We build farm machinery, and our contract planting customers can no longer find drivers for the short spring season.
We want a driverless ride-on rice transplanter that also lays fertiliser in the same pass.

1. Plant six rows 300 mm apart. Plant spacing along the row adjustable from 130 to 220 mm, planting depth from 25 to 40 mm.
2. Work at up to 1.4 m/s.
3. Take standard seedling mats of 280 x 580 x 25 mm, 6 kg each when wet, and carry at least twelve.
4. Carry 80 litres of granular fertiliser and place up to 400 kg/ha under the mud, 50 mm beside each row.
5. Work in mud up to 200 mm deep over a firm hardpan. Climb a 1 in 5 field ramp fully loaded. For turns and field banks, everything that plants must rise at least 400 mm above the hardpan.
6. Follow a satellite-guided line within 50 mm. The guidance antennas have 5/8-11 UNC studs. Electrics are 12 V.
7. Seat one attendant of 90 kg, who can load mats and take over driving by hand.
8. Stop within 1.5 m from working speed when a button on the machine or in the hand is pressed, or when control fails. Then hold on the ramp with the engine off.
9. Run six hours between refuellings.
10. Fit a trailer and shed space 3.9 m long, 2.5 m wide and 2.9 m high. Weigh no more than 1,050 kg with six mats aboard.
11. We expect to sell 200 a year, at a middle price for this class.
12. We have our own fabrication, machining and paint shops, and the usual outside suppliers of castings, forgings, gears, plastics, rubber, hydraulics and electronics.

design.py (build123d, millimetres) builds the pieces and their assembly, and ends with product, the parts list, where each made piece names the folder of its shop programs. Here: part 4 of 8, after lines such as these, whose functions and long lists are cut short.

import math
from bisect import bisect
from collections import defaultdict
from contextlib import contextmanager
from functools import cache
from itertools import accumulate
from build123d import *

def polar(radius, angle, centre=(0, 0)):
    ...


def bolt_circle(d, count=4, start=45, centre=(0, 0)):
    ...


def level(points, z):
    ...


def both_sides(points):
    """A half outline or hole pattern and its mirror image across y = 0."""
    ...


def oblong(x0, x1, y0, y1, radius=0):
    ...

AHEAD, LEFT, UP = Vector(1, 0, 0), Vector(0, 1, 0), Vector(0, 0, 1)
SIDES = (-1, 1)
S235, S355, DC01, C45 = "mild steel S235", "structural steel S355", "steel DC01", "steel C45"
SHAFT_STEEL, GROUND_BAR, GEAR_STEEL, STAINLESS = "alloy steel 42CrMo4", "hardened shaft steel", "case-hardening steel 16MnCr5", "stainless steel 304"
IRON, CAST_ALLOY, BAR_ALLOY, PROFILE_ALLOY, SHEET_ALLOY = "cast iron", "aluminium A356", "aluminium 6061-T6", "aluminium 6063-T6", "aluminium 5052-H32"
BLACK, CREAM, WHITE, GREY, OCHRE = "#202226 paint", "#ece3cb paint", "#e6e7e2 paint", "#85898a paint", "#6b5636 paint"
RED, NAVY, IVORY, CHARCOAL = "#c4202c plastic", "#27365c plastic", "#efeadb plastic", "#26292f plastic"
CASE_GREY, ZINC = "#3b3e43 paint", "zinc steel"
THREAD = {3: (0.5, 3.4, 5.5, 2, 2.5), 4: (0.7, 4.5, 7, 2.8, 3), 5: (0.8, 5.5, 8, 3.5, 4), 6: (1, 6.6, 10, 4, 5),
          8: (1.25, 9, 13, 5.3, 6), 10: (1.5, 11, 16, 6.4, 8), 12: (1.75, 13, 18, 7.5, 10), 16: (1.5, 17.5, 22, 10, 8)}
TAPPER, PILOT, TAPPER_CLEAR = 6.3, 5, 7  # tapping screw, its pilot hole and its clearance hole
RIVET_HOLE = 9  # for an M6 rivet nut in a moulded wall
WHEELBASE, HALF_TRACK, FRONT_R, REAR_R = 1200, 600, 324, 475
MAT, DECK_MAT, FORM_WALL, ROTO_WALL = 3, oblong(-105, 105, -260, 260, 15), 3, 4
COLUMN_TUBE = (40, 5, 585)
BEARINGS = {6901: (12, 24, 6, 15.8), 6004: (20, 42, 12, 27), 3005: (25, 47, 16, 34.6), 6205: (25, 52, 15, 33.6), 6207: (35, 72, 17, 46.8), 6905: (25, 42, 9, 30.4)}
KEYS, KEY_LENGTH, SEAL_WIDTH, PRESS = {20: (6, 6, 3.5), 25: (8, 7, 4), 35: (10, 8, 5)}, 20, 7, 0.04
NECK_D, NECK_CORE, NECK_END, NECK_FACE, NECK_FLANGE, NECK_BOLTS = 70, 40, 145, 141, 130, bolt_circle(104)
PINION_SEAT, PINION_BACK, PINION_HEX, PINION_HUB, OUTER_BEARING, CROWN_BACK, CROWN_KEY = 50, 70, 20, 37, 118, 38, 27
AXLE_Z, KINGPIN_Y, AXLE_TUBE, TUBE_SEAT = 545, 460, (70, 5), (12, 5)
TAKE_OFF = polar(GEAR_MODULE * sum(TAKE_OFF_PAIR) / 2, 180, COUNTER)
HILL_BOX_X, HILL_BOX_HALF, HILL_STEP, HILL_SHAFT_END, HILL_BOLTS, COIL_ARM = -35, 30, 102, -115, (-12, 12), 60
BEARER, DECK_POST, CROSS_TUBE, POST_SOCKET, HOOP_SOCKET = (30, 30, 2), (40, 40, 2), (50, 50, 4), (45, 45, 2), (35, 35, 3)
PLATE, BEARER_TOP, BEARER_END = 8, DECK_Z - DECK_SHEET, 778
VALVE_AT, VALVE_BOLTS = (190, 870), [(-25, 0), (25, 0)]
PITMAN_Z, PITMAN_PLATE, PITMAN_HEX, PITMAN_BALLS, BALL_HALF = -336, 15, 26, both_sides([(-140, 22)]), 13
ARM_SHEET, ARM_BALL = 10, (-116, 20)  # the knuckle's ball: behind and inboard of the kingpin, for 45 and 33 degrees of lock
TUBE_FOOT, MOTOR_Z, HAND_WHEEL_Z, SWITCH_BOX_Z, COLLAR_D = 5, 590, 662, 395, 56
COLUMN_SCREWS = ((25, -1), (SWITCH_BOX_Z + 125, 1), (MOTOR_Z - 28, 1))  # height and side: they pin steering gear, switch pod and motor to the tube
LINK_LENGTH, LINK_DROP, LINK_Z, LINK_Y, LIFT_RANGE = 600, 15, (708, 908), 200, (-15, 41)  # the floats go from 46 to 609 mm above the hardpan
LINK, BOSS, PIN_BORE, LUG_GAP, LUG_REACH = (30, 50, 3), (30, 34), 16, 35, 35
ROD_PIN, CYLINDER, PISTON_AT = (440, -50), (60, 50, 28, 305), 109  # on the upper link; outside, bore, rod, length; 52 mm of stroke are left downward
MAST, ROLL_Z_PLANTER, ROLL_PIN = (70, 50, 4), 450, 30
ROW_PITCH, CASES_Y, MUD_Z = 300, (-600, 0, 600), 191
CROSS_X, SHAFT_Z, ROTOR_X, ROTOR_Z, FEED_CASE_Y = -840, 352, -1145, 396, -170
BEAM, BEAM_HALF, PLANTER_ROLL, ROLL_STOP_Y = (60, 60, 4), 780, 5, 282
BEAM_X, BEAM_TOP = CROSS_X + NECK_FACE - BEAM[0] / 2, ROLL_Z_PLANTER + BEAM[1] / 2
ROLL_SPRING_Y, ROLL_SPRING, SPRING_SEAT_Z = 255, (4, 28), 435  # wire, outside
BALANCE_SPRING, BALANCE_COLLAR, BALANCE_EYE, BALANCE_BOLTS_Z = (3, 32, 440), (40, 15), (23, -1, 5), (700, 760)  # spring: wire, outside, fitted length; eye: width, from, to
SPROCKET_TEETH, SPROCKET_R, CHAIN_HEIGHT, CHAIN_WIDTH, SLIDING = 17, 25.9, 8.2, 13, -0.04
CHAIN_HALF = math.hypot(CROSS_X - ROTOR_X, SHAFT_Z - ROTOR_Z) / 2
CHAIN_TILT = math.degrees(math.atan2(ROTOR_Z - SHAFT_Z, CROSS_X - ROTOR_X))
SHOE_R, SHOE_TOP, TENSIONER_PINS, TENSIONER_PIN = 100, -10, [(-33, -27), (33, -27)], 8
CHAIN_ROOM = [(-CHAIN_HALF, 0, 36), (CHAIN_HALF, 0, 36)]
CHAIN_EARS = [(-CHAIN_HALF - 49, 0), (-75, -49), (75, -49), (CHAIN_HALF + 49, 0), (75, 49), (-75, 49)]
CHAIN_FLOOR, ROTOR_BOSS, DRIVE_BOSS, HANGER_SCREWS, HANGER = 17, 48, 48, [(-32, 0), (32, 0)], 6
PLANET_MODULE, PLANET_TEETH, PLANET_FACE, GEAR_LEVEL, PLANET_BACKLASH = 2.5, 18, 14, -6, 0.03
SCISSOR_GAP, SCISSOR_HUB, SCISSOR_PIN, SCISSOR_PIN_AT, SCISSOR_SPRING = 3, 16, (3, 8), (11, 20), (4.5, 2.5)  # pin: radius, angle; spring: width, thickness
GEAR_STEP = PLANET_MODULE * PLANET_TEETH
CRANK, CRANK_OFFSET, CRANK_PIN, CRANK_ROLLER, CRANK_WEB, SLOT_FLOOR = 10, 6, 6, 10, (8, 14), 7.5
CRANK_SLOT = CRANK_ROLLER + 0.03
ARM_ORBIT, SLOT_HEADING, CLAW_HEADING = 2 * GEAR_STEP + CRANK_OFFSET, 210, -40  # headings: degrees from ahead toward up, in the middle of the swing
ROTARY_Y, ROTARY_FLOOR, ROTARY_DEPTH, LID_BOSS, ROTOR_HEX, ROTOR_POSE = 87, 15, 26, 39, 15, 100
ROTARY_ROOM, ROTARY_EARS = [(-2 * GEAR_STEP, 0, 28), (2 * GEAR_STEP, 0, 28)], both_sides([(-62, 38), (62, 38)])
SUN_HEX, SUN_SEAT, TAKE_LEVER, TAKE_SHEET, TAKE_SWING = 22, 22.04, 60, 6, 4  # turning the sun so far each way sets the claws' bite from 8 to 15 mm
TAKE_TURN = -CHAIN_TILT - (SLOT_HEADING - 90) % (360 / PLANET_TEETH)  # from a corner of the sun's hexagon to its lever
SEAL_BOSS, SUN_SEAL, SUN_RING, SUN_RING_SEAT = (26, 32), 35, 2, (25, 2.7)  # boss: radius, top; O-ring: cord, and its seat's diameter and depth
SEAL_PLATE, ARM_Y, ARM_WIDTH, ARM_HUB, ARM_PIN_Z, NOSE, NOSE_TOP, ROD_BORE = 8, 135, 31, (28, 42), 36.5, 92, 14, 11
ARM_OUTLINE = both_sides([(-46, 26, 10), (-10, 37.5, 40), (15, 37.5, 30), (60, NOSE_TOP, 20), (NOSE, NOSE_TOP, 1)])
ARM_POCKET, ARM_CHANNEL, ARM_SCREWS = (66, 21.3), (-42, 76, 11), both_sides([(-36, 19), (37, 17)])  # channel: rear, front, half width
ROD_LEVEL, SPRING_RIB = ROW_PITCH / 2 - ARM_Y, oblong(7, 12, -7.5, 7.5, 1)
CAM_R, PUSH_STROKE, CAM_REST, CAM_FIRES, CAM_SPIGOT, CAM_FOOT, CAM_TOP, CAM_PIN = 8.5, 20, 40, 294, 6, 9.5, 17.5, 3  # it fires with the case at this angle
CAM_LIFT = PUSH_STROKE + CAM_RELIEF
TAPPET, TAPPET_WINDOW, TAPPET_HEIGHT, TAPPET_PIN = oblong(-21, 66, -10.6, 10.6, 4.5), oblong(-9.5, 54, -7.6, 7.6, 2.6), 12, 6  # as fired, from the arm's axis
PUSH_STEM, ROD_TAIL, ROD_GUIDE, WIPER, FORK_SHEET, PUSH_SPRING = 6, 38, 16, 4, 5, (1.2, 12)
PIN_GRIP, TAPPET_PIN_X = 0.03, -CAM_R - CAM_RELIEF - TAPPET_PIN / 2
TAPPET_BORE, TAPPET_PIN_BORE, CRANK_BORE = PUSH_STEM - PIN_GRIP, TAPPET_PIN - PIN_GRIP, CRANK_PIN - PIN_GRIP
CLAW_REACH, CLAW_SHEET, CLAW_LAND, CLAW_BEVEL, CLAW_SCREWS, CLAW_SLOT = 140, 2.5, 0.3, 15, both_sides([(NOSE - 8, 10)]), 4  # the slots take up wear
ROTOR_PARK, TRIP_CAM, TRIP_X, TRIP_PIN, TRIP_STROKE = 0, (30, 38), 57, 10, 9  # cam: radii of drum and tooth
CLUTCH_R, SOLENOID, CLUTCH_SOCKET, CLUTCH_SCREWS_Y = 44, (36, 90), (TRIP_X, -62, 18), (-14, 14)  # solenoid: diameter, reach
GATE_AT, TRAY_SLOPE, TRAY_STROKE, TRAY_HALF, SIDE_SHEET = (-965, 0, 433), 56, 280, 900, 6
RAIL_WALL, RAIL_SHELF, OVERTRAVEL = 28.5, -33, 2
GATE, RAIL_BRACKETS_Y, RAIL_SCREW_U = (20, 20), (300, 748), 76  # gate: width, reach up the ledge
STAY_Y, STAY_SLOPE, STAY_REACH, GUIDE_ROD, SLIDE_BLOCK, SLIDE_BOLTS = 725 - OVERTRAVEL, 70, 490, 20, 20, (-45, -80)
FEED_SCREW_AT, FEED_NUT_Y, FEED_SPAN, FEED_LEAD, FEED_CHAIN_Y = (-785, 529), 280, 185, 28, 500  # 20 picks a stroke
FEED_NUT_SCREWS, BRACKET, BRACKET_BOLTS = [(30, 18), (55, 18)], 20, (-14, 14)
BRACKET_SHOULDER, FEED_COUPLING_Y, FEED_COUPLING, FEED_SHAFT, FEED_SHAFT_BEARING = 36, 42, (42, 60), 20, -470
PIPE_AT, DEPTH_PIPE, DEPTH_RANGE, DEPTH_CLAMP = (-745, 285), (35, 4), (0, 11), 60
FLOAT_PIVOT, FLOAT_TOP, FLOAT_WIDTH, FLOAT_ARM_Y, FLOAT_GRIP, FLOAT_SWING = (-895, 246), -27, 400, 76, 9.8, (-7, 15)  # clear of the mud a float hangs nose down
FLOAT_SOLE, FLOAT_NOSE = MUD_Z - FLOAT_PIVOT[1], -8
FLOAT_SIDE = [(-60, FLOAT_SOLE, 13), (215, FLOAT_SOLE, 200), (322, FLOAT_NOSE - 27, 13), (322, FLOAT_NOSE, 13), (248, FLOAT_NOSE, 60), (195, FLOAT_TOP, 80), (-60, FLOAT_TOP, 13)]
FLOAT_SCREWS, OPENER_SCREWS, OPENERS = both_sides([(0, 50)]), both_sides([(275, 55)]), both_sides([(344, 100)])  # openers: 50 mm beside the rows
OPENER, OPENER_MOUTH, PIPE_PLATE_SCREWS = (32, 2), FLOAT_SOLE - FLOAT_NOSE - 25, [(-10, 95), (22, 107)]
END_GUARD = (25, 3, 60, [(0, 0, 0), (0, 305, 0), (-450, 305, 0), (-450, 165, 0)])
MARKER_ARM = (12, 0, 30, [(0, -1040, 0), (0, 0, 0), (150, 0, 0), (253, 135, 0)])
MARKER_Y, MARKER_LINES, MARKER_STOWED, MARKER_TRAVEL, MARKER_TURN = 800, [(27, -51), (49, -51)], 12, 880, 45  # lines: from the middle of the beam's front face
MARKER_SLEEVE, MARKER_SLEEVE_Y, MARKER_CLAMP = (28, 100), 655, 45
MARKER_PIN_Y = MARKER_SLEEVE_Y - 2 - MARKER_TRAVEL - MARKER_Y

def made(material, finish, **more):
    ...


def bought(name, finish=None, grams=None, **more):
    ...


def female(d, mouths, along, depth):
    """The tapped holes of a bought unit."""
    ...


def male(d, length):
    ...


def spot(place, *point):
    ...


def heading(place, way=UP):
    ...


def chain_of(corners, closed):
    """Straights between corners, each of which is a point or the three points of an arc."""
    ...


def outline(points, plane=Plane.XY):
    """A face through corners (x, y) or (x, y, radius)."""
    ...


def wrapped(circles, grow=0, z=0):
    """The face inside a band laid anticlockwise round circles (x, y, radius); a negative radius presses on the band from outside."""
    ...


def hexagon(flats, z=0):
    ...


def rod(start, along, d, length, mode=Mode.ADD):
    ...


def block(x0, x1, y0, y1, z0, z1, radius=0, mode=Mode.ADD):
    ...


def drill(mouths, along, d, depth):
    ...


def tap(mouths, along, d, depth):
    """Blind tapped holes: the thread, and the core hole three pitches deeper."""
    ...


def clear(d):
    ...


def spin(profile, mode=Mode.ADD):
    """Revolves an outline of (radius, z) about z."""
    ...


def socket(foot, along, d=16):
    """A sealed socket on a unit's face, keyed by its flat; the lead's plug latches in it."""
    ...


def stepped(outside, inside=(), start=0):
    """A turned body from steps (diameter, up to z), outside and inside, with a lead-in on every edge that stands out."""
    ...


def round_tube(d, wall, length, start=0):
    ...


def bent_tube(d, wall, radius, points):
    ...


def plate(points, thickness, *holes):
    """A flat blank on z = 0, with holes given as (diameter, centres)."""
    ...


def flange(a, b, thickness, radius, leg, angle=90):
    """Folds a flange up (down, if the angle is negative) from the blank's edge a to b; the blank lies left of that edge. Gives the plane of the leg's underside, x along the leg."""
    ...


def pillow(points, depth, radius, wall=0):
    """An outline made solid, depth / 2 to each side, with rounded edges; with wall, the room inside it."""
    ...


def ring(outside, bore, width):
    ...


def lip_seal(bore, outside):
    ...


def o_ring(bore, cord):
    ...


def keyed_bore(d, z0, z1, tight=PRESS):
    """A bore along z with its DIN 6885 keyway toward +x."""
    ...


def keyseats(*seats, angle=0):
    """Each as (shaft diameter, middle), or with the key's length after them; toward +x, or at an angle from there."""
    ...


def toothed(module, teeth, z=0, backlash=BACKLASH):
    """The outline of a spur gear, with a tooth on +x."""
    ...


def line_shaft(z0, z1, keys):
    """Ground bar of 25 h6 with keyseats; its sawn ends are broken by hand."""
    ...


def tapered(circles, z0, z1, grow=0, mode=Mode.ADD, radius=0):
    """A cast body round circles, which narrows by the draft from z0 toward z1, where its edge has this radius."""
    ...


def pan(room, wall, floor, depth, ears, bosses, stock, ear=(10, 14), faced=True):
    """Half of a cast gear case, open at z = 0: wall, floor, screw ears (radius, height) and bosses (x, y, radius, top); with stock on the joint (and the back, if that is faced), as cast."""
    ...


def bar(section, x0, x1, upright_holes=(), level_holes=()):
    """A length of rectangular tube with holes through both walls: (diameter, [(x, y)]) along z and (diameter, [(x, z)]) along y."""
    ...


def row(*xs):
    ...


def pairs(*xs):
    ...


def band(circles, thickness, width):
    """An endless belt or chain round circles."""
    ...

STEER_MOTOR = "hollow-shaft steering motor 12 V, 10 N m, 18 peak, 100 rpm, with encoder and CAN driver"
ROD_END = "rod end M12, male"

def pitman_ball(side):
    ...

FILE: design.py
@bought(ROD_END, "steel", 30)
def make_rod_end_ball():
    with BuildPart() as ball:
        Sphere(11)
        Cylinder(7.5, 2 * BALL_HALF)
        Cylinder(6.05, 2 * BALL_HALF, mode=Mode.SUBTRACT)
    return ball.part


def knuckle_ball(side):
    return Vector(WHEELBASE + ARM_BALL[0], side * (KINGPIN_Y - ARM_BALL[1]), pitman_ball(side).position.Z)


@bought("ISO4035 M12")
def make_jam_nut():
    with BuildPart() as nut:
        extrude(hexagon(THREAD[12][2]), 6)
        drill([(0, 0, 0)], UP, 12, 6)
    return nut.part


def tie_rod_half():
    return round((knuckle_ball(1) - pitman_ball(1).position).length / 2) - 34


@made(C45, ZINC)
def make_tie_rod():
    half = tie_rod_half()
    with BuildPart() as tie:
        rod((0, 0, -half), UP, 20, 2 * half)
        for end in SIDES:
            tap([(0, 0, end * half)], UP * -end, 12, 26)
    return tie.part


@made(S235, BLACK)
def make_column_tube():
    with BuildPart() as tube:
        round_tube(*COLUMN_TUBE)
        for z, side in COLUMN_SCREWS:
            drill([(0, 0, z - TUBE_FOOT)], AHEAD * side, 5, 30)
    return tube.part


@made(GROUND_BAR, "steel")
def make_steering_shaft():
    end = HAND_WHEEL_Z + 34
    with BuildPart() as shaft:
        rod((0, 0, -35), UP, 20, end + 35)
        keyseats((20, -20), (20, MOTOR_Z + 45), (20, HAND_WHEEL_Z + 17))
        tap([(0, 0, end)], -UP, 10, 22)
    return shaft.part

@bought(STEER_MOTOR, "#2b3346 plastic", 4300)
def make_steering_motor():
    with BuildPart() as case:
        spin([(20, -45), (28, -45), (28, -8), (78, 0, 14), (90, 62, 12), (20.1, 68), (20.1, 2), (17, 2), (17, 0), (20, 0)])
        drill([(0, 0, COLUMN_SCREWS[2][0] - MOTOR_Z)], AHEAD, clear(5), 30)
    return case.part


@bought(STEER_MOTOR, "steel", 505)
def make_steering_rotor():
    with BuildPart() as rotor:
        stepped([(40, HAND_WHEEL_Z - MOTOR_Z)], start=2.1)
        keyed_bore(20, 0, HAND_WHEEL_Z - MOTOR_Z)
    return rotor.part


@bought("three-spoke steering wheel 360, bore 20 with keyway", CHARCOAL, 1300)
def make_hand_wheel():
    with BuildPart() as wheel:
        stepped([(76, 35)])
        spin(oblong(152, 180, 38, 66, 12))
        for angle in (60, 180, 300):
            extrude(Rot(0, 0, angle) * outline([(30, 10), (160, 45), (160, 59), (30, 26)], Plane.XZ), 13, both=True)
        keyed_bore(20, 0, 35)
    return wheel.part


@bought("column switch pod: key switch, manual-cruise-auto switch, lift switch, throttle dial, latching stop button and lamps", "#2d3a5a plastic", 700)
def make_switch_pod():
    with BuildPart() as pod:
        block(-85, 50, -90, 90, 0, 115, 35)
        fillet(pod.edges().group_by(Axis.Z)[-1] + pod.edges().group_by(Axis.Z)[0], 14)
        for y in (-50, 0, 50):
            rod((-52, y, 110), UP, 20, 22)
        rod((0, 62, 110), UP, 24, 18)  # throttle
        rod((-80, 0, 70), -AHEAD, 22, 14)
        rod((-94, 0, 70), -AHEAD, 40, 12)  # stop button, facing the seat
        rod((0, 0, 115), UP, COLLAR_D, 20)
        drill([(0, 0, 0)], UP, COLUMN_TUBE[0], 135)
        drill([(0, 0, COLUMN_SCREWS[1][0] - SWITCH_BOX_Z)], AHEAD, clear(5), 30)
    return pod.part


# ---------------------------------------------------------------- Lift linkage

LIFT_CYLINDER = "single-acting hydraulic cylinder 50/28, stroke 185, 120 bar, with position sensor"


def link_place(y, z):
    """Own x runs back along a link from its front pin, own z up."""
    return Pos(0, y, z) * Rot(0, 0, 180) * Rot(0, LINK_DROP, 0)


def ram_line():
    return Vector(0, 0, LINK_Z[0]), spot(link_place(0, LINK_Z[1]), ROD_PIN[0], 0, ROD_PIN[1])


@made(S355, OCHRE)
def make_lift_link():
    return bar(LINK, -21, LINK_LENGTH + 21, level_holes=[(BOSS[0], row(0, LINK_LENGTH))])


@made(S355, OCHRE)
def make_link_boss():
    with BuildPart() as boss:
        stepped([(BOSS[0] - 0.2, BOSS[1] / 2)], [(PIN_BORE, BOSS[1] / 2)], -BOSS[1] / 2)
    return boss.part


@made(S355, OCHRE)
def make_link_brace():
    return bar(BEARER, LINK[0] / 2 - LINK_Y, LINK_Y - LINK[0] / 2)


@made(S355, OCHRE)
def make_ram_lug():
    with BuildPart() as lug:
        plate([(-18, -20, 18), (18, -20, 18), (45, 62, 5), (-45, 62, 5)], 10, (PIN_BORE, [(0, 0)]))
    return lug.part


def clevis_pin(d, grip, groove, clip):
    with BuildPart() as pin:
        stepped([(d, -grip - clip - 0.05), (groove, -grip), (d, 0), (d + 8, 4)], start=-grip - 6)
    return pin.part


@bought("clevis pin 16 x 57 with clip groove", ZINC, 100, material="steel")
def make_clevis_pin():
    return clevis_pin(PIN_BORE - 0.1, LUG_GAP + 2 * PLATE + 0.1, 12, 1.3)


def e_clip(groove, outside, thickness):
    with BuildPart() as clip:
        round_tube(outside, (outside - groove) / 2, thickness)
        block(0, outside, -0.42 * groove, 0.42 * groove, 0, thickness, mode=Mode.SUBTRACT)
    return clip.part


@bought("DIN6799 12")
def make_clevis_clip():
    return e_clip(12, 23, 1.3)


@bought(LIFT_CYLINDER, BLACK, 2650)
def make_lift_cylinder():
    outside, bore, ram, length = CYLINDER
    with BuildPart() as barrel:
        extrude(outline([(-17, -17, 16), (36, -17), (36, 17), (-17, 17, 16)]), BOSS[1] / 2, both=True)
        rod((34, 0, 0), AHEAD, outside, length - 34)
        drill([(55, 0, 0)], AHEAD, bore, 220)
        drill([(55, 0, 0)], AHEAD, ram + 0.1, length)
        drill([(0, 0, -20)], UP, PIN_BORE, 40)
    return barrel.part


@bought(LIFT_CYLINDER, "chrome", 1700)
def make_lift_ram():
    base, eye = ram_line()
    _, bore, ram, _ = CYLINDER
    with BuildPart() as piston:
        rod((0, 0, -14.5), UP, 36, 29)
        rod((-10, 0, 0), -AHEAD, ram, (eye - base).length - PISTON_AT - 15)
        rod((PISTON_AT - (eye - base).length, 0, 0), AHEAD, bore - 0.1, 35)
        drill([(0, 0, -20)], UP, PIN_BORE, 40)
    return piston.part


@bought("solenoid lift valve 12 V 2 A with relief and holding valves", "aluminium", 1600, threads=female(8, level(VALVE_BOLTS, 0), UP, 16))
def make_lift_valve():
    with BuildPart() as valve:
        block(-40, 40, -30, 30, 0, 55, 4)
        rod((40, 0, 28), AHEAD, 38, 60)
        socket((100, 0, 28), AHEAD)
        drill(level(VALVE_BOLTS, 0), UP, 8, 16)
    return valve.part


def hitch_pin(k):
    return spot(link_place(0, LINK_Z[k]), LINK_LENGTH, 0, 0)


@made(S355, BLACK)
def make_hitch_mast():
    return bar(MAST, -40, round(hitch_pin(1).Z) + 28 - ROLL_Z_PLANTER, [(45, row(0))], [(clear(10), row(*[z - ROLL_Z_PLANTER for z in BALANCE_BOLTS_Z]))])


@made(S355, BLACK)
def make_hitch_arm():
    return bar(CROSS_TUBE, MAST[0] / 2, ROLL_STOP_Y + 15, [(8, row(ROLL_SPRING_Y))])


@made(S355, BLACK)
def make_roll_boss():
    with BuildPart() as boss:
        stepped([(44.8, 88)], [(34, 88)])
    return boss.part


@bought("wrapped bronze bush 30 x 34 x 20", "bronze", 35, material="bronze")
def make_roll_bush():
    return ring(34, ROLL_PIN, 20)


# ---------------------------------------------------------------- Planter frame and floats

def tray_place():
    return Pos(GATE_AT) * Rot(0, -TRAY_SLOPE, 0)


def mast_x():
    return hitch_pin(0).X - LUG_REACH - MAST[1] / 2


def screw_bearings():
    """The inner face of each bearing of feed screw and feed shaft, and the side on which its bracket has its shoulder."""
    return [(FEED_NUT_Y + s * FEED_SPAN, s) for s in SIDES] + [(FEED_SHAFT_BEARING, -1)]


def bracket_places():
    return [y + side * BRACKET / 2 for y, side in screw_bearings()]


@made(S355, GREY)
def make_planter_beam():
    return bar(BEAM, -BEAM_HALF, BEAM_HALF, [(clear(8), [(y, x) for y in bracket_places() for x in BRACKET_BOLTS])], [(ROLL_PIN, row(0))])


@made(S355, GREY)
def make_roll_pin():
    with BuildPart() as pin:
        stepped([(ROLL_PIN - 0.2, 0), (40, 6), (ROLL_PIN - 0.06, 94.4)], start=-BEAM[0] - 5)
        tap([(0, 0, 94.4)], -UP, 10, 22)
    return pin.part


@made(S235, GREY)
def make_roll_stop():
    tilt = math.radians(PLANTER_ROLL)
    top = (hitch_pin(0).Z - CROSS_TUBE[1] / 2 - ROLL_Z_PLANTER - (ROLL_STOP_Y + PLATE) * math.sin(tilt)) / math.cos(tilt)
    with BuildPart() as horn:
        plate([(0, -24), (75, 10, 20), (75, top, 4), (42, top, 4), (0, 24)], PLATE)
    return horn.part


@made(S235, GREY)
def make_spring_seat():
    with BuildPart() as seat:
        plate(both_sides([(BEAM_X + BEAM[0] / 2 - mast_x(), 22), (20, 18, 14)]), PLATE, (8, [(0, 0)]))
    return seat.part


def coil(wire, outside, length):
    return ring(outside, outside - 2 * wire, length)


@made("spring steel", "blackened steel")
def make_roll_spring():
    return coil(*ROLL_SPRING, hitch_pin(0).Z - CROSS_TUBE[1] / 2 - SPRING_SEAT_Z)


@made("spring steel", "blackened steel")
def make_balance_spring():
    """Two lie on the tray's guide rod, either side of the hitch's balance arm. They lean the planter back by as much as the shuttling tray's weight would tip it."""
    return coil(*BALANCE_SPRING)


@made(S355, BLACK)
def make_balance_arm():
    """Its eye leaves the guide rod room to rise as the planter rolls."""
    guide, (width, low, high) = stay_place().position, BALANCE_EYE
    reach, bolts = guide.X - mast_x(), [(0, z) for z in BALANCE_BOLTS_Z]
    with BuildPart() as arm:
        extrude(wrapped([(*point, width) for point in (bolts[0], (reach, guide.Z + (low + high) / 2), bolts[1])]), PLATE)
        extrude(wrapped([(reach, guide.Z + rise, width / 2) for rise in (low, high)]), PLATE, mode=Mode.SUBTRACT)
        drill(bolts, UP, clear(10), PLATE)
    return arm.part


@bought("clamp collar 20 x 40 x 15 with its screw", "stainless steel", 100, material="stainless steel")
def make_balance_collar():
    return ring(BALANCE_COLLAR[0], GUIDE_ROD, BALANCE_COLLAR[1])


@made(S235, GREY)
def make_case_hanger():
    x, z = BEAM_X - BEAM[0] / 2 - CROSS_X, ROLL_Z_PLANTER - BEAM[1] / 2 - SHAFT_Z
    with BuildPart() as hanger:
        plate([(-48, -18, 8), (-15, -18, 3), (-15, 15, 14), (15, 15, 14), (15, -18, 3), (50, -18, 10), (x + 52, z - 10, 6), (x + 52, z), (x, z), (x, z + 52), (x - 14, z + 52, 6), (-48, 26, 20)],
              HANGER, (clear(8), HANGER_SCREWS))
    return hanger.part


@made(S235, GREY)
def make_feed_case_plate():
    top = BEAM_TOP - SHAFT_Z - 10
    with BuildPart() as hanger:
        plate([(-56, 18, 6), (-36, 18, 4), (-14, 40, 20), (14, 40, 20), (36, 18, 4), (56, 18, 6), (56, top, 5), (-56, top, 5)], PLATE, (clear(10), NECK_BOLTS[:2]))
    return hanger.part


def rail_bracket(hand):
    """From the beam to the guide rail's shelf; its origin is the depth pipe's axis. hand: 1 where its own y points up."""
    def own(x, z, *radius):
        return x - PIPE_AT[0], hand * (z - PIPE_AT[1]), *radius

    def under_rail(u, below=13):
        point = spot(tray_place(), u, 0, RAIL_SHELF - below)
        return own(point.X, point.Z)

    x, z = BEAM_X - BEAM[0] / 2, ROLL_Z_PLANTER - BEAM[1] / 2
    with BuildPart() as bracket:
        plate([under_rail(92), under_rail(52), (*under_rail(52, 34), 6), own(x - 25, 366, 20), own(x + 55, 366, 10), own(x + 55, z), own(x, z), own(x, z + 45),
               (*under_rail(92, 44), 15)], 4, (clear(8), [(u, hand * v) for u, v in PIPE_PLATE_SCREWS]))
        flange(*[under_rail(u) for u in (92, 52)[::hand]], 4, 5, 30)
        drill([(*under_rail(RAIL_SCREW_U), 26)], Vector(under_rail(0, 0)) - Vector(under_rail(0, 1)), TAPPER_CLEAR, 10)
    return bracket.part


@made(S235, GREY)
def make_right_rail_bracket():
    return rail_bracket(1)


@made(S235, GREY)
def make_left_rail_bracket():
    return rail_bracket(-1)


def stay_place(y=0):
    """Own x runs up the stay to the tray's guide rod, which is the origin."""
    return Pos(BEAM_X, y, BEAM_TOP) * Rot(0, -STAY_SLOPE, 0) * Pos(STAY_REACH, 0, 0)


@made(S235, GREY)
def make_tray_stay():
    with BuildPart() as stay:
        add(bar(BEARER, -STAY_REACH - 20, -25, level_holes=[(clear(8), row(*SLIDE_BOLTS))]))
        split(bisect_by=Plane((-STAY_REACH, 0, 0), z_dir=heading(stay_place().inverse())))
    return stay.part


@made("acetal (POM)", "white plastic")
def make_slide_block():
    with BuildPart() as shoe:
        plate(oblong(-95, 20, -20, 20), SLIDE_BLOCK, (GUIDE_ROD + 0.5, row(0)), (clear(8), row(*SLIDE_BOLTS)))
    return shoe.part


@made(S355, GREY)
def make_beam_end_plate():
    half = BEAM[0] / 2 - 1
    with BuildPart() as end:
        plate(oblong(-half, half, -half, half, 5), PLATE)
    return end.part


@made(S235, GREY)
def make_chain_guard():
    """Beside and behind the tray's feed chain; its origin is the cross shaft's axis."""
    x, z, foot, head = BEAM_X - BEAM[0] / 2 - CROSS_X, ROLL_Z_PLANTER - SHAFT_Z, (-33, 10), (22, 188)
    with BuildPart() as guard:
        plate([foot, (-24, 8), (-14, 20, 5), (50, 20, 8), (x, z - 24), (x, z + 32), (x + 12, 183, 10), (x - 6, 213, 15), (40, 208, 10), (31, 186), head], 2)
        flange(head, foot, 2, 2, 24)
    return guard.part


@made(S355, WHITE)
def make_end_guard():
    with BuildPart() as guard:
        bent_tube(*END_GUARD)
    return guard.part


@made(STAINLESS, "stainless steel")
def make_marker_arm():
    with BuildPart() as arm:
        bent_tube(*MARKER_ARM)
        drill([(-10, MARKER_PIN_Y, 0)], AHEAD, 4, 20)
    return arm.part


@bought("spring pin ISO 8752 4 x 20", "blackened steel", 1, material="spring steel")
def make_marker_pin():
    return dowel_pin(4, 20)


@made(S355, GREY)
def make_marker_sleeve():
    d, length = MARKER_SLEEVE
    with BuildPart() as sleeve:
        add(ring(d, MARKER_ARM[0] + 0.5, length))
        drill([(0, 0, MARKER_CLAMP)], AHEAD, 8, d)
    return sleeve.part


def wing_screw(d, length):
    with BuildPart() as screw:
        stepped([(d, 0), (2 * d, 1.2 * d)], start=-length)
        extrude(outline([(-d, 2), (d, 2), (2.6 * d, 2 * d, 3), (1.6 * d, 2.8 * d, 3), (0, d), (-1.6 * d, 2.8 * d, 3), (-2.6 * d, 2 * d, 3)], Plane.XZ), 1.2, both=True)
    return screw.part


@bought("wing screw DIN 316 M8 x 16", "stainless steel", 22, material="steel", threads=male(8, 16))
def make_marker_screw():
    return wing_screw(8, 16)


def sleeve_plate(points, thickness):
    """Its slot takes the right or the left marker's sleeve."""
    with BuildPart() as carrier:
        plate(points, thickness)
        extrude(wrapped([(*p, MARKER_SLEEVE[0] / 2 + 0.1) for p in MARKER_LINES]), thickness, mode=Mode.SUBTRACT)
    return carrier.part


@made(S235, GREY)
def make_marker_bracket():
    return sleeve_plate([(0, 22), (0, -74, 10), (72, -74, 18), (72, -34, 18), (14, 22, 5)], HANGER)


@made(S235, GREY)
def make_mud_shield():
    return sleeve_plate([(0, 22), (0, -62, 10), (65, -134, 20), (150, -120, 20), (135, 135, 20), (55, 135, 20)], 3)


@made("PP", "#c19a4e plastic")
def make_marker_wheel():
    teeth = [p for k in range(8) for p in ((*polar(118, 45 * k - 9), 5), (*polar(118, 45 * k + 9), 5), (*polar(90, 45 * k + 22.5), 8))]
    with BuildPart() as wheel:
        plate(teeth, 10, (MARKER_ARM[0] + 0.4, row(0)), (40, bolt_circle(110, 4, 0)))
    return wheel.part


@bought("set collar 12 x 28 x 11", ZINC, 40, material="steel", threads=female(6, [(14, 0, 5.5)], -AHEAD, 8))
def make_marker_collar():
    with BuildPart() as collar:
        round_tube(28, 8, 11)
        drill([(0, 0, 5.5)], AHEAD, 6, 14)
    return collar.part


@made(S355, GREY)
def make_depth_pipe():
    end = RAIL_BRACKETS_Y[1] + 20
    with BuildPart() as pipe:
        round_tube(*DEPTH_PIPE, 2 * end, -end)
    return pipe.part


@made(S235, ZINC)
def make_pipe_plate():
    with BuildPart() as hanger:
        plate([(-25, -23.5, 23), (25, -23.5, 23), (38, 123, 8), (-26, 123, 8)], HANGER, (DEPTH_PIPE[0] + 0.3, row(0)), (clear(8), PIPE_PLATE_SCREWS), (clear(10), [(0, DEPTH_CLAMP)]))
    return hanger.part


@made(S235, GREY)
def make_depth_lever():
    with BuildPart() as lever:
        plate([(-25, -23.5, 23), (25, -23.5, 23), (38, 40, 10), (150, 50, 8), (150, 72, 8), (-34, 77, 10)], HANGER, (DEPTH_PIPE[0] + 0.2, row(0)))
        with BuildSketch():
            SlotArc(Edge.make_three_point_arc(*[polar(DEPTH_CLAMP, 90 + a) for a in (DEPTH_RANGE[0], sum(DEPTH_RANGE) / 2, DEPTH_RANGE[1])]), 10.3)
        extrude(amount=HANGER, mode=Mode.SUBTRACT)
    return lever.part


@bought("tilt sensor 9-32 V, CAN, IP69K", CHARCOAL, 120)
def make_float_sensor():
    """The controller lowers the planter while the middle float hangs nose down, and raises it while it points up."""
    with BuildPart() as sensor:
        ears(OPENER_SCREWS)
        block(OPENER_SCREWS[0][0] - 12, OPENER_SCREWS[0][0] + 30, -35, 35, 0, 24, 5)
        socket((OPENER_SCREWS[0][0] + 15, 25, 24), UP)
    return sensor.part


@made(S235, GREY)
def make_float_arm():
    """Its toe and its belly meet the float at the two ends of the float's swing."""
    x, z = PIPE_AT[0] - FLOAT_PIVOT[0], PIPE_AT[1] - FLOAT_PIVOT[1]
    toe, belly = ([tuple(Vector(u, FLOAT_TOP).rotate(Axis.Z, angle))[:2] for u in span] for angle, span in zip(FLOAT_SWING, ((-23, -16), (30, 40))))
    with BuildPart() as arm:
        plate([*toe, (-12, -14, 4), (28, -12, 4), *belly, (58, -4, 8), (x + 32, z - 19, 24), (x + 20, z + 32, 24), (-16, 13, 14)], HANGER,
              (10.3, row(0)), (DEPTH_PIPE[0] + 0.2, [(x, z)]))
    return arm.part


def float_fixings():
    return [(x, z, y) for points, z in ((FLOAT_SCREWS, FLOAT_TOP), (OPENER_SCREWS, FLOAT_NOSE)) for x, y in points]


def float_form(wall=0):
    return pillow(FLOAT_SIDE, FLOAT_WIDTH, 12, wall)


@made("HDPE", "#a8915e plastic")
def make_float():
    with BuildPart() as ski:
        add(float_form())
        add(float_form(ROTO_WALL), mode=Mode.SUBTRACT)
        drill(float_fixings(), -LEFT, RIVET_HOLE, ROTO_WALL)
    return ski.part


@made(S235, ZINC)
def make_float_bracket():
    half = FLOAT_ARM_Y - 7.4
    with BuildPart() as bracket:
        plate(oblong(-16, 16, -half, half), 3, (TAPPER_CLEAR, FLOAT_SCREWS))
        for side in SIDES:
            flange((side * 16, side * half), (-side * 16, side * half), 3, 4, 33)
        drill([(0, -FLOAT_ARM_Y, -FLOAT_TOP)], LEFT, 10.3, 2 * FLOAT_ARM_Y)
    return bracket.part


@bought("clevis pin 10 x 15 with clip groove", ZINC, 13, material="steel")
def make_float_pin():
    return clevis_pin(10, FLOAT_GRIP + 0.1, 8, 1)


@bought("DIN6799 8")
def make_float_clip():
    return e_clip(8, 16, 1)


@made(STAINLESS, "stainless steel")
def make_opener_bar():
    """Its middle is cut back for the rear tyre, which the raised planter comes near."""
    with BuildPart() as bar_plate:
        plate(both_sides([(258, 70, 8), (324, 122, 12), (367, 122, 16), (367, 78, 16), (322, 70, 12)]), 3, (TAPPER_CLEAR, OPENER_SCREWS), (OPENER[0] + 0.2, OPENERS))
    return bar_plate.part


@made(STAINLESS, "stainless steel")
def make_furrow_opener():
    """Its slanted mouth trails, and reaches 40 mm under the mud."""
    with BuildPart() as tube:
        round_tube(*OPENER, 170, -140)
        split(bisect_by=Plane((0, 0, OPENER_MOUTH), z_dir=(1, 0, 1)))
    return tube.part


# ---------------------------------------------------------------- Take-off shaft, chain cases and rotary units

CARDAN = "telescopic cardan shaft, 150 N m, 440 to 590 between crosses, bores 25, with single-revolution roller clutch, trip cam and stop solenoid 12 V 3 A"
HILL_BOX = "planter change gearbox, 150 N m, six speeds from 0.6 to 1.36, hollow input 25 J7 with freewheel"


@bought(HILL_BOX, CASE_GREY, 3200, threads=female(8, [(LUG_REACH - HILL_BOX_X, y, LINK_Z[0] - AXLE_Z - TAKE_OFF[1]) for y in HILL_BOLTS], -AHEAD, 18) + female(6, [(-HILL_BOX_HALF, y, COIL_ARM - 2 * HILL_STEP) for y in CLUTCH_SCREWS_Y], AHEAD, 9))
def make_hill_gearbox():
    """Its lever sets hills 110 to 250 mm apart, and its low output keeps the cardan joints at 15 degrees in work. The origin is on the take-off shaft."""
    rise, reach = LINK_Z[0] - AXLE_Z - TAKE_OFF[1], LUG_REACH - HILL_BOX_X
    shafts = [(0, z, HILL_STEP / 2) for z in (0, -2 * HILL_STEP)]
    with BuildPart() as case:
        extrude(Plane.YZ * wrapped(shafts, 6), HILL_BOX_HALF, both=True)
        block(0, reach, -22, 22, rise - 16, rise + 14)
        rod((-HILL_BOX_HALF, 0, -50), -AHEAD, 26, 12)
        rod((-HILL_BOX_HALF - 7, 0, -50), UP, 8, 130)
        extrude(Plane.YZ * wrapped(shafts, 1), 20.1, both=True, mode=Mode.SUBTRACT)
        drill([(0, 0, 0)], AHEAD, 40.06, HILL_BOX_HALF)
        drill([(-26, 0, -HILL_STEP)], AHEAD, 20.06, 52)
        drill([(0, 0, -2 * HILL_STEP)], -AHEAD, 25.06, HILL_BOX_HALF)
        drill([(reach, y, rise) for y in HILL_BOLTS], -AHEAD, 8, 18)
        drill([(-HILL_BOX_HALF, y, COIL_ARM - 2 * HILL_STEP) for y in CLUTCH_SCREWS_Y], AHEAD, 6, 9)
    return case.part


@bought(HILL_BOX, "steel", 1000)
def make_hill_input():
    with BuildPart() as cluster:
        stepped([(HILL_STEP - 0.4, 20), (40, HILL_BOX_HALF)], start=-20)
        keyed_bore(25, -20, HILL_BOX_HALF)
    return cluster.part


@bought(HILL_BOX, "steel", 1200)
def make_hill_layshaft():
    with BuildPart() as cluster:
        stepped([(20, -20), (HILL_STEP - 0.4, 20), (20, 25)], start=-25)
    return cluster.part


@bought(HILL_BOX, "steel", 1300)
def make_hill_output():
    end = HILL_SHAFT_END - HILL_BOX_X
    with BuildPart() as cluster:
        stepped([(25, -20), (HILL_STEP - 0.4, 20)], start=end)
        keyseats((25, end + 14))
    return cluster.part


def fork():
    """A cardan fork on +z of its cross, with its eyes on x."""
    extrude(outline([(-11, -11, 10), (11, -11, 10), (11, 40), (-11, 40)], Plane.YZ), 33, both=True)
    block(-25, 25, -12, 12, -12, 30, mode=Mode.SUBTRACT)
    drill([(-33, 0, 0)], AHEAD, 12.1, 66)


@bought(CARDAN, BLACK, 340)
def make_cardan_yoke():
    with BuildPart() as yoke:
        fork()
        rod((0, 0, 30), UP, 42, 30)
        keyed_bore(25, 30, 60)
    return yoke.part


@bought(CARDAN, BLACK, 1000)
def make_clutch_coil():
    """The clutch's housing rides on its drum and is screwed to the hill gearbox. Its solenoid holds the stop pin out while the planter runs."""
    reach, head = HILL_BOX_X - HILL_BOX_HALF - cardan_centres()[0].X, CLUTCH_R + TRIP_PIN
    with BuildPart() as housing:
        rod((TRIP_X - 15, 0, 0), AHEAD, 2 * CLUTCH_R, 30)
        rod((TRIP_X, -TRIP_CAM[1], 0), -LEFT, SOLENOID[0], SOLENOID[1] - TRIP_CAM[1])
        socket(CLUTCH_SOCKET, UP)
        block(TRIP_X, reach, -24, 24, TRIP_CAM[1] - 4, CLUTCH_R + 2)
        block(reach - PLATE, reach, -24, 24, CLUTCH_R, COIL_ARM + 12)
        drill([(0, 0, 0)], AHEAD, 2 * TRIP_CAM[0] + 0.2, reach)
        drill([(TRIP_X - 7, 0, 0)], AHEAD, 2 * TRIP_CAM[1] + 2, 14)
        drill([(TRIP_X, 0, 0)], -LEFT, TRIP_PIN + 0.06, head)
        drill([(TRIP_X, -head, 0)], -LEFT, TRIP_PIN + 6.06, 20 + TRIP_STROKE)
        drill([(0, y, COIL_ARM) for y in CLUTCH_SCREWS_Y], AHEAD, clear(6), reach)
    return housing.part


@bought(CARDAN, "steel", 500)
def make_clutch_cam():
    """When its one tooth meets the stop pin, the rollers let go and the yoke stands at that angle."""
    drum, tip = TRIP_CAM
    with BuildPart() as cam:
        stepped([(2 * drum, 76)], [(42, 60), (34, 76)], 40)
        face = math.degrees(math.asin(TRIP_PIN / 2 / tip))
        extrude(outline([polar(drum - 2, -55), polar(tip, -face - 12), polar(tip, -face), (drum - 4, -TRIP_PIN / 2)], Plane.XY.offset(TRIP_X)), 6, both=True)
    return cam.part


@bought(CARDAN, "steel", 45)
def make_clutch_pin():
    """Without power a spring in the solenoid drops it on to the drum."""
    neck = CLUTCH_R + TRIP_PIN - TRIP_CAM[0]
    with BuildPart() as pin:
        stepped([(TRIP_PIN, neck), (TRIP_PIN + 6, neck + 20)])
    return pin.part


@bought(CARDAN, "steel", 190)
def make_cardan_cross():
    with BuildPart() as cross:
        Box(22, 22, 20)
        for way in (AHEAD, LEFT):
            rod(way * -33, way, 12, 66)
            rod(way * -24.9, way, 16, 49.8)
    return cross.part


@bought(CARDAN, BLACK, 1500)
def make_cardan_tube():
    with BuildPart() as tube:
        fork()
        rod((0, 0, 30), UP, 34, 370)
        extrude(hexagon(22.2, 45), 360, mode=Mode.SUBTRACT)
    return tube.part


@bought(CARDAN, "steel", 1300)
def make_cardan_bar():
    with BuildPart() as slider:
        fork()
        extrude(hexagon(22, 30), 350)
    return slider.part


@made(GROUND_BAR, "blackened steel")
def make_planter_cross_shaft():
    end = CASES_Y[-1] + CHAIN_FLOOR + BEARINGS[6205][2]
    return line_shaft(-end, end, [*CASES_Y, FEED_CASE_Y - CROWN_KEY, FEED_CHAIN_Y])


def sprocket(bore, tight=PRESS):
    with BuildPart() as wheel:
        stepped([(40, -2.6), (2 * SPROCKET_R + 4, 2.6), (40, 12)], start=-12)
        drill(level(bolt_circle(2 * SPROCKET_R, SPROCKET_TEETH), -3), UP, 6.4, 6)
        keyed_bore(bore, -12, 12, tight)
    return wheel.part


@bought("ball-detent torque limiter 40 N m, re-engaging once a turn, with sprocket ISO 06B, 17 teeth, bore 25 J7 with keyway", "steel", 420, material="steel")
def make_safety_sprocket():
    """It is pushed on by hand, lies between its case's two bearings, and lets go when a claw strikes a stone."""
    half = CHAIN_FLOOR - 0.1
    with BuildPart() as limiter:
        add(sprocket(25, 0))
        stepped([(33, -12), (40, 7.5), (60, 15), (33, half)], start=-half)
        keyed_bore(25, -half, half, 0)
    return limiter.part


@bought("sprocket ISO 06B, 17 teeth, bore 25 F8 with keyway and set screw hole", "steel", 160, material="steel", threads=female(6, [(-20, 0, -8)], AHEAD, 7.5))
def make_feed_drive_sprocket():
    with BuildPart() as wheel:
        add(sprocket(25, SLIDING))
        drill([(0, 0, -8)], -AHEAD, 6, 21)
    return wheel.part


@bought("sprocket ISO 06B, 17 teeth, bore 25 with keyway", "steel", 160, material="steel")
def make_sprocket():
    return sprocket(25)


@bought("sprocket ISO 06B, 17 teeth, bore 20 with keyway", "steel", 190, material="steel")
def make_feed_sprocket():
    return sprocket(20)


def roller_chain(circles):
    with BuildPart() as chain:  # one band with a groove for the teeth
        band(circles, CHAIN_HEIGHT, CHAIN_WIDTH)
        extrude(wrapped(circles, CHAIN_HEIGHT / 2 + 2.05), 2.85, both=True, mode=Mode.SUBTRACT)
    return chain.part


@bought("roller chain ISO 06B-1, 82 links", "blackened steel", 320, material="steel")
def make_planting_chain():
    inside = SPROCKET_R - CHAIN_HEIGHT / 2
    return roller_chain([(-CHAIN_HALF, 0, inside), (0, SHOE_TOP - SHOE_R, -SHOE_R - CHAIN_HEIGHT), (CHAIN_HALF, 0, inside)])


@bought("roller chain ISO 06B-1, 56 links", "blackened steel", 220, material="steel")
def make_feed_chain():
    inside = SPROCKET_R - CHAIN_HEIGHT / 2
    return roller_chain([(0, 0, inside), (FEED_SCREW_AT[0] - CROSS_X, FEED_SCREW_AT[1] - SHAFT_Z, inside)])


TENSIONER = "sprung chain tensioner for ISO 06B with arc shoe of UHMW-PE, 40 N, 15 mm of take-up"


@bought(TENSIONER, ZINC, 90)
def make_tensioner_box():
    half = CHAIN_FLOOR - 0.2
    with BuildPart() as box:
        block(-42, 42, -33, -21, -half, half, 2)
        block(-20.1, 20.1, -31, 0, -8.1, 8.1, mode=Mode.SUBTRACT)
        drill(level(TENSIONER_PINS, -half), UP, TENSIONER_PIN + 0.1, 2 * half)
    return box.part


@bought(TENSIONER, "white plastic", 15)
def make_chain_guide():
    with BuildPart() as shoe:
        block(-30, 30, -19, 0, -8, 8)
        block(-20, 20, -31, -19, -8, 8)
        rod((0, SHOE_TOP - SHOE_R, -8), UP, 2 * SHOE_R, 16, Mode.INTERSECT)
    return shoe.part


def dowel_pin(d, length):
    with BuildPart() as pin:
        stepped([(d, length)])
    return pin.part


@bought("ISO2338 8x45")
def make_tensioner_pin():
    return dowel_pin(TENSIONER_PIN, 45)


def chain_casting(hand, stock=0):
    """hand: 1 where the rotor's end lies at the piece's own -x."""
    with BuildPart() as half:
        pan(CHAIN_ROOM, 5, CHAIN_FLOOR, CHAIN_FLOOR + 6, CHAIN_EARS, [], stock, (7, 10), faced=False)
        for x, radius, top in ((-CHAIN_HALF, 34, ROTOR_BOSS), (TAKE_LEVER - CHAIN_HALF, 11, ROTOR_BOSS), (CHAIN_HALF, 39.5, DRIVE_BOSS)):
            tapered([(hand * x, 0, radius)], CHAIN_FLOOR + 3, top + stock)
        for x in (-CHAIN_HALF, CHAIN_HALF):
            tapered([(x, 0, 23)], CHAIN_FLOOR, CHAIN_FLOOR + 13, mode=Mode.SUBTRACT)
    return half.part


def chain_case(hand):
    rotor, drive = (-hand * CHAIN_HALF, 0), (hand * CHAIN_HALF, 0)
    with BuildPart() as half:
        add(chain_casting(hand))
        drill(level([rotor, drive], CHAIN_FLOOR), UP, *BEARINGS[6205][1:3])
        drill([(*drive, CHAIN_FLOOR)], UP, 40, DRIVE_BOSS)
        drill([(*rotor, CHAIN_FLOOR)], UP, 36, BEARINGS[6205][2] + 1)
        drill([(*rotor, CHAIN_FLOOR)], UP, SUN_SEAT, ROTOR_BOSS)
        drill([(*rotor, ROTOR_BOSS)], -UP, *SUN_RING_SEAT)
        drill(level(TENSIONER_PINS, CHAIN_FLOOR), UP, TENSIONER_PIN, 10)
        drill(level(CHAIN_EARS, 0), UP, 6 if hand > 0 else clear(6), 10)
        tap(level([polar(x, hand * CHAIN_TILT, drive) for x, _ in HANGER_SCREWS], DRIVE_BOSS), -UP, 8, 13)
        tap([(hand * (TAKE_LEVER - CHAIN_HALF), 0, ROTOR_BOSS)], -UP, 8, 17)
    return half.part


@made(CAST_ALLOY, CASE_GREY)
def make_right_chain_case():
    return chain_case(1)


@made(CAST_ALLOY, CASE_GREY)
def make_left_chain_case():
    return chain_case(-1)


@made(GROUND_BAR, "blackened steel")
def make_rotor_shaft():
    seat, neck, end = CHAIN_FLOOR + BEARINGS[6205][2], ROTARY_Y + ROTARY_FLOOR, ROTARY_Y + ROTARY_DEPTH - 0.5
    with BuildPart() as shaft:
        stepped([(17, -seat), (25, seat), (17, end)], start=-end)
        keyseats((25, 0))
        for side in SIDES:
            extrude(hexagon(2 * ROTOR_HEX, side * neck) - hexagon(ROTOR_HEX, side * neck), end - neck, UP * side, mode=Mode.SUBTRACT)
            tap([(0, 0, side * end)], UP * -side, 8, 18)
    return shaft.part


def rotary_casting(stock=0):
    with BuildPart() as half:
        pan(ROTARY_ROOM, 5, ROTARY_FLOOR, ROTARY_DEPTH, ROTARY_EARS, [(0, 0, SEAL_BOSS[0], SEAL_BOSS[1] + stock)], stock, (6.5, 10), faced=False)
    return half.part


def lid_casting(stock=0):
    bosses = [(0, 0, 17, ROTARY_DEPTH + stock), *[(*p, 18, LID_BOSS + stock) for p in pairs(ARM_ORBIT)]]
    with BuildPart() as half:
        pan(ROTARY_ROOM, 5, ROTARY_FLOOR, ROTARY_DEPTH - 2, ROTARY_EARS, bosses, stock, (6.5, 10), faced=False)
    return half.part


@made(CAST_ALLOY, CASE_GREY)
def make_rotary_case():
    with BuildPart() as half:
        add(rotary_casting())
        drill([(0, 0, ROTARY_FLOOR)], UP, *BEARINGS[6905][1:3])
        drill([(0, 0, ROTARY_FLOOR)], UP, SUN_SEAL, SEAL_BOSS[1])
        drill(level(pairs(GEAR_STEP, 2 * GEAR_STEP), ROTARY_FLOOR), UP, 10, ROTARY_DEPTH)
        drill(level(ROTARY_EARS, 0), UP, clear(5), 10)
    return half.part


@bought("radial lip seal DIN 3760 AS 25 x 35 x 7, with mud lip", "black rubber", 7, material="rubber NBR")
def make_sun_seal():
    return lip_seal(25, SUN_SEAL)


@bought("ORING 22x2")
def make_sun_ring():
    """It seals the sun's pilot in the chain case, under the take lever."""
    return o_ring(SUN_HEX, SUN_RING)


@made(CAST_ALLOY, CASE_GREY)
def make_rotary_lid():
    """Each boss holds the two bearings of an arm's shaft, and its cam."""
    _, seat, width, _ = BEARINGS[6901]
    with BuildPart() as half:
        add(lid_casting())
        extrude(hexagon(ROTOR_HEX + 0.05), ROTARY_DEPTH, mode=Mode.SUBTRACT)
        drill(level(pairs(ARM_ORBIT), ROTARY_FLOOR), UP, seat, width)
        drill(level(pairs(ARM_ORBIT), LID_BOSS), -UP, seat, CAM_SPIGOT + width)
        drill(level(pairs(ARM_ORBIT), ROTARY_FLOOR), UP, 20, LID_BOSS)
        drill(level(pairs(GEAR_STEP), ROTARY_FLOOR), UP, 10, ROTARY_DEPTH)
        drill(level(ROTARY_EARS, 0), UP, 5, 10)
        for end in SIDES:
            drill([(end * ARM_ORBIT, 0, LID_BOSS - CAM_SPIGOT / 2)], AHEAD * end, CAM_PIN, 20)
    return half.part

def planting_gear(below, above, bore, start, low=-PLANET_FACE / 2):
    """An 18-tooth gear between turned steps; z counts from the middle of the train's teeth."""
    half = PLANET_FACE / 2
    extrude(toothed(PLANET_MODULE, PLANET_TEETH, low, PLANET_BACKLASH), half - low, UP)
    drill([(0, 0, -half)], UP, GEAR_STEP - 12, PLANET_FACE)
    stepped([*below, (GEAR_STEP - 8, half), *above], [(bore, (above or [(0, half)])[-1][1])], start)


def sun_level(y):
    """A distance from the chain case's middle, as the sun's own z."""
    return y - ROTARY_Y - GEAR_LEVEL


@made(GEAR_STEEL, "blackened steel")
def make_sun_gear():
    """Its pilot slides into the chain case, and its hexagon carries the take lever, which clocks it."""
    with BuildPart() as sun:
        planting_gear([(SUN_HEX, sun_level(ROTOR_BOSS)), (25, -ROTARY_FLOOR - GEAR_LEVEL), (30, -PLANET_FACE / 2)], [], 18, sun_level(ROTOR_BOSS - 14))
        extrude(hexagon(2 * SUN_HEX, sun_level(ROTOR_BOSS)) - hexagon(SUN_HEX + 0.2, sun_level(ROTOR_BOSS)), TAKE_SHEET, UP, mode=Mode.SUBTRACT)
    return sun.part


@made(S355, ZINC)
def make_take_lever():
    with BuildPart() as lever:
        extrude(wrapped([(0, 0, 21), (*polar(TAKE_LEVER, TAKE_TURN), 14)]), TAKE_SHEET)
        extrude(hexagon(SUN_HEX + 0.2 - PRESS), TAKE_SHEET, mode=Mode.SUBTRACT)
        extrude(wrapped([(*polar(TAKE_LEVER, TAKE_TURN + s * TAKE_SWING), 4.2) for s in SIDES]), TAKE_SHEET, mode=Mode.SUBTRACT)
    return lever.part


def idler_half(hub_end):
    """Two halves face each other on one pin. The spring between them turns them on to opposite flanks of sun and planet, which takes up the backlash."""
    with BuildPart() as idler:
        planting_gear([(SCISSOR_HUB, SCISSOR_GAP / 2)], [(SCISSOR_HUB, hub_end)], 10.05, 0, SCISSOR_GAP / 2)
        drill([polar(*SCISSOR_PIN_AT)], UP, SCISSOR_PIN[0], PLANET_FACE)
    return idler.part


@made(GEAR_STEEL, "blackened steel")
def make_idler_gear():
    return idler_half(ROTARY_FLOOR - GEAR_LEVEL - 0.3)


@made(GEAR_STEEL, "blackened steel")
def make_scissor_gear():
    return idler_half(ROTARY_FLOOR + GEAR_LEVEL - 0.3)


@bought("C-spring for scissor gears 17.5 x 26.5 x 2.5, free gap 9.6, 310 N/mm", "blackened steel", 6, material="spring steel")
def make_scissor_spring():
    """Drawn as fitted: the two pins spread its ends by 0.7 mm, and it presses them together with 2.4 N m."""
    (radius, angle), (width, thickness) = SCISSOR_PIN_AT, SCISSOR_SPRING
    end = angle + math.degrees(math.asin(SCISSOR_PIN[0] / 2 / radius))
    with BuildPart() as spring:
        round_tube(2 * radius + width, width, thickness, -thickness / 2)
        extrude(outline([(0, 0), polar(2 * radius, -end), polar(2 * radius, end)]), thickness, both=True, mode=Mode.SUBTRACT)
    return spring.part


def planet_blank():
    with BuildPart() as blank:
        planting_gear([(20, -PLANET_FACE / 2)], [(35.5, CRANK_WEB[0] - GEAR_LEVEL - 0.3)], 10.05, 0.3 - ROTARY_FLOOR - GEAR_LEVEL)
    return blank.part


@made(GEAR_STEEL, "blackened steel")
def make_planet_gear():
    """The crank's roller runs in the slot across its boss."""
    half = CRANK_SLOT / 2
    with BuildPart() as planet:
        add(planet_blank())
        block(-half, half, -GEAR_STEP, GEAR_STEP, SLOT_FLOOR, ROTARY_FLOOR, mode=Mode.SUBTRACT)
    return planet.part


@made(SHAFT_STEEL, "blackened steel")
def make_planet_shaft():
    """The arm's shaft, with its crank's web; z counts from the rotary case's joint."""
    with BuildPart() as shaft:
        stepped([(34, CRANK_WEB[1]), (15, ROTARY_FLOOR), (12, ARM_Y + ARM_HUB[1] - ROTARY_Y)], start=CRANK_WEB[0])
        drill([(CRANK, 0, 0)], UP, CRANK_BORE, ROTARY_FLOOR)
        drill([(-10, 0, ARM_Y + ARM_PIN_Z - ROTARY_Y)], AHEAD, 4, 20)
    return shaft.part


@bought("hardened dowel pin ISO 8734 6 x 12", "steel", 3, material="steel")
def make_crank_pin():
    return dowel_pin(CRANK_PIN, 12)


@bought("hardened roller 6 x 10 x 6", "steel", 2, material="steel")
def make_crank_roller():
    return ring(CRANK_ROLLER, CRANK_PIN + 0.03, 6)


@bought("ISO2338 10x50")
def make_idler_pin():
    return dowel_pin(10, 50)


@bought("ISO2338 10x26")
def make_planet_pin():
    return dowel_pin(10, ROTARY_DEPTH)


@bought("spring pin ISO 8752 4 x 28", "blackened steel", 2, material="spring steel")
def make_pin_4x28():
    return dowel_pin(4, ARM_HUB[0])


@bought("spring pin ISO 8752 3 x 8", "blackened steel", 0.3, material="spring steel")
def make_pin_3x8():
    return dowel_pin(*SCISSOR_PIN)


@bought("washer ISO 7093 M8, 24 x 2", ZINC, 6, material="steel")
def make_rotor_washer():
    return ring(24, 8.4, 2)


def arm_swing(turn):
    """How far an arm has swung up from its middle heading when its end of the case points this way."""
    return -math.degrees(math.asin(CRANK_OFFSET / CRANK * math.sin(math.radians(turn - SLOT_HEADING))))


def cam_lobe(hand, z=0):
    """A snail: the step, a short rest, half a turn of rise, and a dwell. Own x points outward along the rotary case."""
    step, top, pin = CLAW_HEADING + arm_swing(CAM_FIRES) + 180 - CAM_FIRES, CAM_R + CAM_LIFT, TAPPET_PIN / 2
    rise, edge = polar(CAM_LIFT / 2, CAM_REST + 180), -math.degrees(math.asin(pin / top))
    arcs = [[polar(pin, a, (CAM_R + pin, 0)) for a in (270, 225, 180)], [polar(CAM_R, a) for a in (0, CAM_REST / 2, CAM_REST)],
            [polar(CAM_R + CAM_LIFT / 2, CAM_REST + a, rise) for a in (0, 90, 180)], [polar(top, a) for a in (CAM_REST + 180, 300, edge)]]
    face = Face(chain_of([[Vector(x, hand * y, z).rotate(Axis.Z, hand * step) for x, y in arc] for arc in arcs], True))
    return face if face.normal_at().Z > 0 else -face


def cam_blank():
    with BuildPart() as blank:
        stepped([(BEARINGS[6901][1] + PRESS, 0), (25, CAM_FOOT), (2 * (CAM_R + CAM_LIFT) + 2, CAM_TOP)], [(12.5, CAM_TOP)], -CAM_SPIGOT)
    return blank.part


def push_cam(hand):
    """hand: 1 on the right of a chain case. A pin through the lid's boss clocks it."""
    with BuildPart() as cam:
        add(cam_blank())
        drill([(0, 0, CAM_FOOT)], UP, 2 * ARM_POCKET[0], CAM_TOP)
        extrude(cam_lobe(hand, CAM_FOOT), CAM_TOP - CAM_FOOT)
        drill([(0, 0, 0)], UP, 12.5, CAM_TOP)
        drill([(0, 0, -CAM_SPIGOT / 2)], AHEAD, CAM_PIN, 20)
    return cam.part


@made(GEAR_STEEL, "blackened steel")
def make_right_push_cam():
    return push_cam(1)


@made(GEAR_STEEL, "blackened steel")
def make_left_push_cam():
    return push_cam(-1)


@made(SHEET_ALLOY, "aluminium")
def make_seal_plate():
    with BuildPart() as cover:
        plate(ARM_OUTLINE, SEAL_PLATE, (40, row(0)), (4, ARM_SCREWS))
    return cover.part


def planting_arm(hand):
    """hand: 1 where the claw lies on the piece's own +y."""
    (rear, front, half), pin = ARM_CHANNEL, Vector(polar(1, hand * (SLOT_HEADING - CLAW_HEADING)))
    with BuildPart() as arm:
        plate(ARM_OUTLINE, ARM_WIDTH, (clear(4), ARM_SCREWS))
        rod((0, 0, 0), UP, *ARM_HUB)
        drill([(0, 0, 0)], UP, *ARM_POCKET)
        block(rear, front, -half, half, 0, ARM_POCKET[1], 4.2, Mode.SUBTRACT)
        extrude(outline(SPRING_RIB, Plane.XY.offset(ROD_LEVEL - TAPPET_HEIGHT / 2)), TAPPET_HEIGHT + 1)
        drill([(0, 0, 0)], UP, 12, ARM_HUB[1])
        drill([(front, 0, ROD_LEVEL)], AHEAD, ROD_BORE, ROD_GUIDE)
        drill([UP * ARM_PIN_Z - pin * 15], pin, 4, 30)
        drill([(x, -15, ROD_LEVEL + z) for x, z in CLAW_SCREWS], LEFT, 5, 30)
    return arm.part


@made(BAR_ALLOY, "aluminium")
def make_right_planting_arm():
    return planting_arm(1)


@made(BAR_ALLOY, "aluminium")
def make_left_planting_arm():
    return planting_arm(-1)


@made("stainless steel 420", "stainless steel")
def make_claw():
    with BuildPart() as claw:
        plate(both_sides([(NOSE - 19, 16.5, 4), (NOSE + 1, 16.5, 5), (NOSE + 9, 7, 6), (CLAW_REACH, 7), (CLAW_REACH, 3.5), (NOSE + 15, 3.5, 3)]), CLAW_SHEET)
        extrude([wrapped([(x + s * CLAW_SLOT / 2, y, clear(5) / 2) for s in SIDES]) for x, y in CLAW_SCREWS], CLAW_SHEET, mode=Mode.SUBTRACT)
        split(bisect_by=Plane((CLAW_REACH, 0, CLAW_LAND), z_dir=-slope(90 - CLAW_BEVEL)))  # cutting bevel
    return claw.part


@made(C45, "blackened steel")
def make_tappet():
    """A yoke round the arm's shaft and the spring; its pin lies behind the cam."""
    with BuildPart() as tappet:
        plate(TAPPET, TAPPET_HEIGHT, (TAPPET_PIN_BORE, row(TAPPET_PIN_X)))
        extrude(outline(TAPPET_WINDOW), TAPPET_HEIGHT, mode=Mode.SUBTRACT)
        drill([(ROD_TAIL, 0, TAPPET_HEIGHT / 2)], AHEAD, TAPPET_BORE, NOSE)
    return tappet.part


@bought("hardened dowel pin ISO 8734 6 x 20", "steel", 4, material="steel")
def make_tappet_pin():
    return dowel_pin(TAPPET_PIN, 20)


@made(STAINLESS, "stainless steel")
def make_push_rod():
    with BuildPart() as pusher:
        rod((0, 0, ROD_TAIL), UP, PUSH_STEM, CLAW_REACH - ROD_TAIL - 1)
    return pusher.part


@made(STAINLESS, "stainless steel")
def make_push_fork():
    """It sweeps the claw's underside, and its tongue runs between the tines."""
    top = NOSE_TOP - 0.5
    with BuildPart() as pusher:
        plate(both_sides([(-6.5, 6.5, 6), (top, 6.5, 1), (top, 2.8), (top + 3, 2.8, 1)]), FORK_SHEET, (PUSH_STEM + 0.2, row(0)))
    return pusher.part


@bought("polyurethane buffer 6.5 x 12 x 10, 90 Shore A", "black rubber", 1, material="rubber AU")
def make_push_buffer():
    """It takes the fired tappet's 0.6 J in 2.4 mm, with 500 N, so that the pin never strikes the cam."""
    return ring(12, 6.5, ARM_CHANNEL[1] - TAPPET[1][0])


@bought("sintered bronze bush 6 x 11 x 12", "bronze", 6, material="bronze")
def make_rod_guide():
    return ring(ROD_BORE + PRESS, PUSH_STEM + 0.06, ROD_GUIDE - WIPER)


@bought("cased rod wiper 6 x 11 x 4", "black rubber", 1, material="rubber NBR")
def make_rod_wiper():
    return ring(ROD_BORE, PUSH_STEM, WIPER)


def drawn_back(end):
    """The upper arm is cocked on its way to the gate; the lower one has just fired."""
    return PUSH_STROKE * (end > 0)


def push_spring(end):
    """40 N cocked and 15 N fired."""
    return coil(*PUSH_SPRING, TAPPET_WINDOW[1][0] - drawn_back(end) - SPRING_RIB[1][0])


@made("spring steel", "blackened steel")
def make_upper_push_spring():
    return push_spring(1)


@made("spring steel", "blackened steel")
def make_lower_push_spring():
    return push_spring(-1)


# ---------------------------------------------------------------- Tray and its feeds

FEED_SCREW = "self-reversing lead screw 28 x 28, stroke 280, with follower nut"
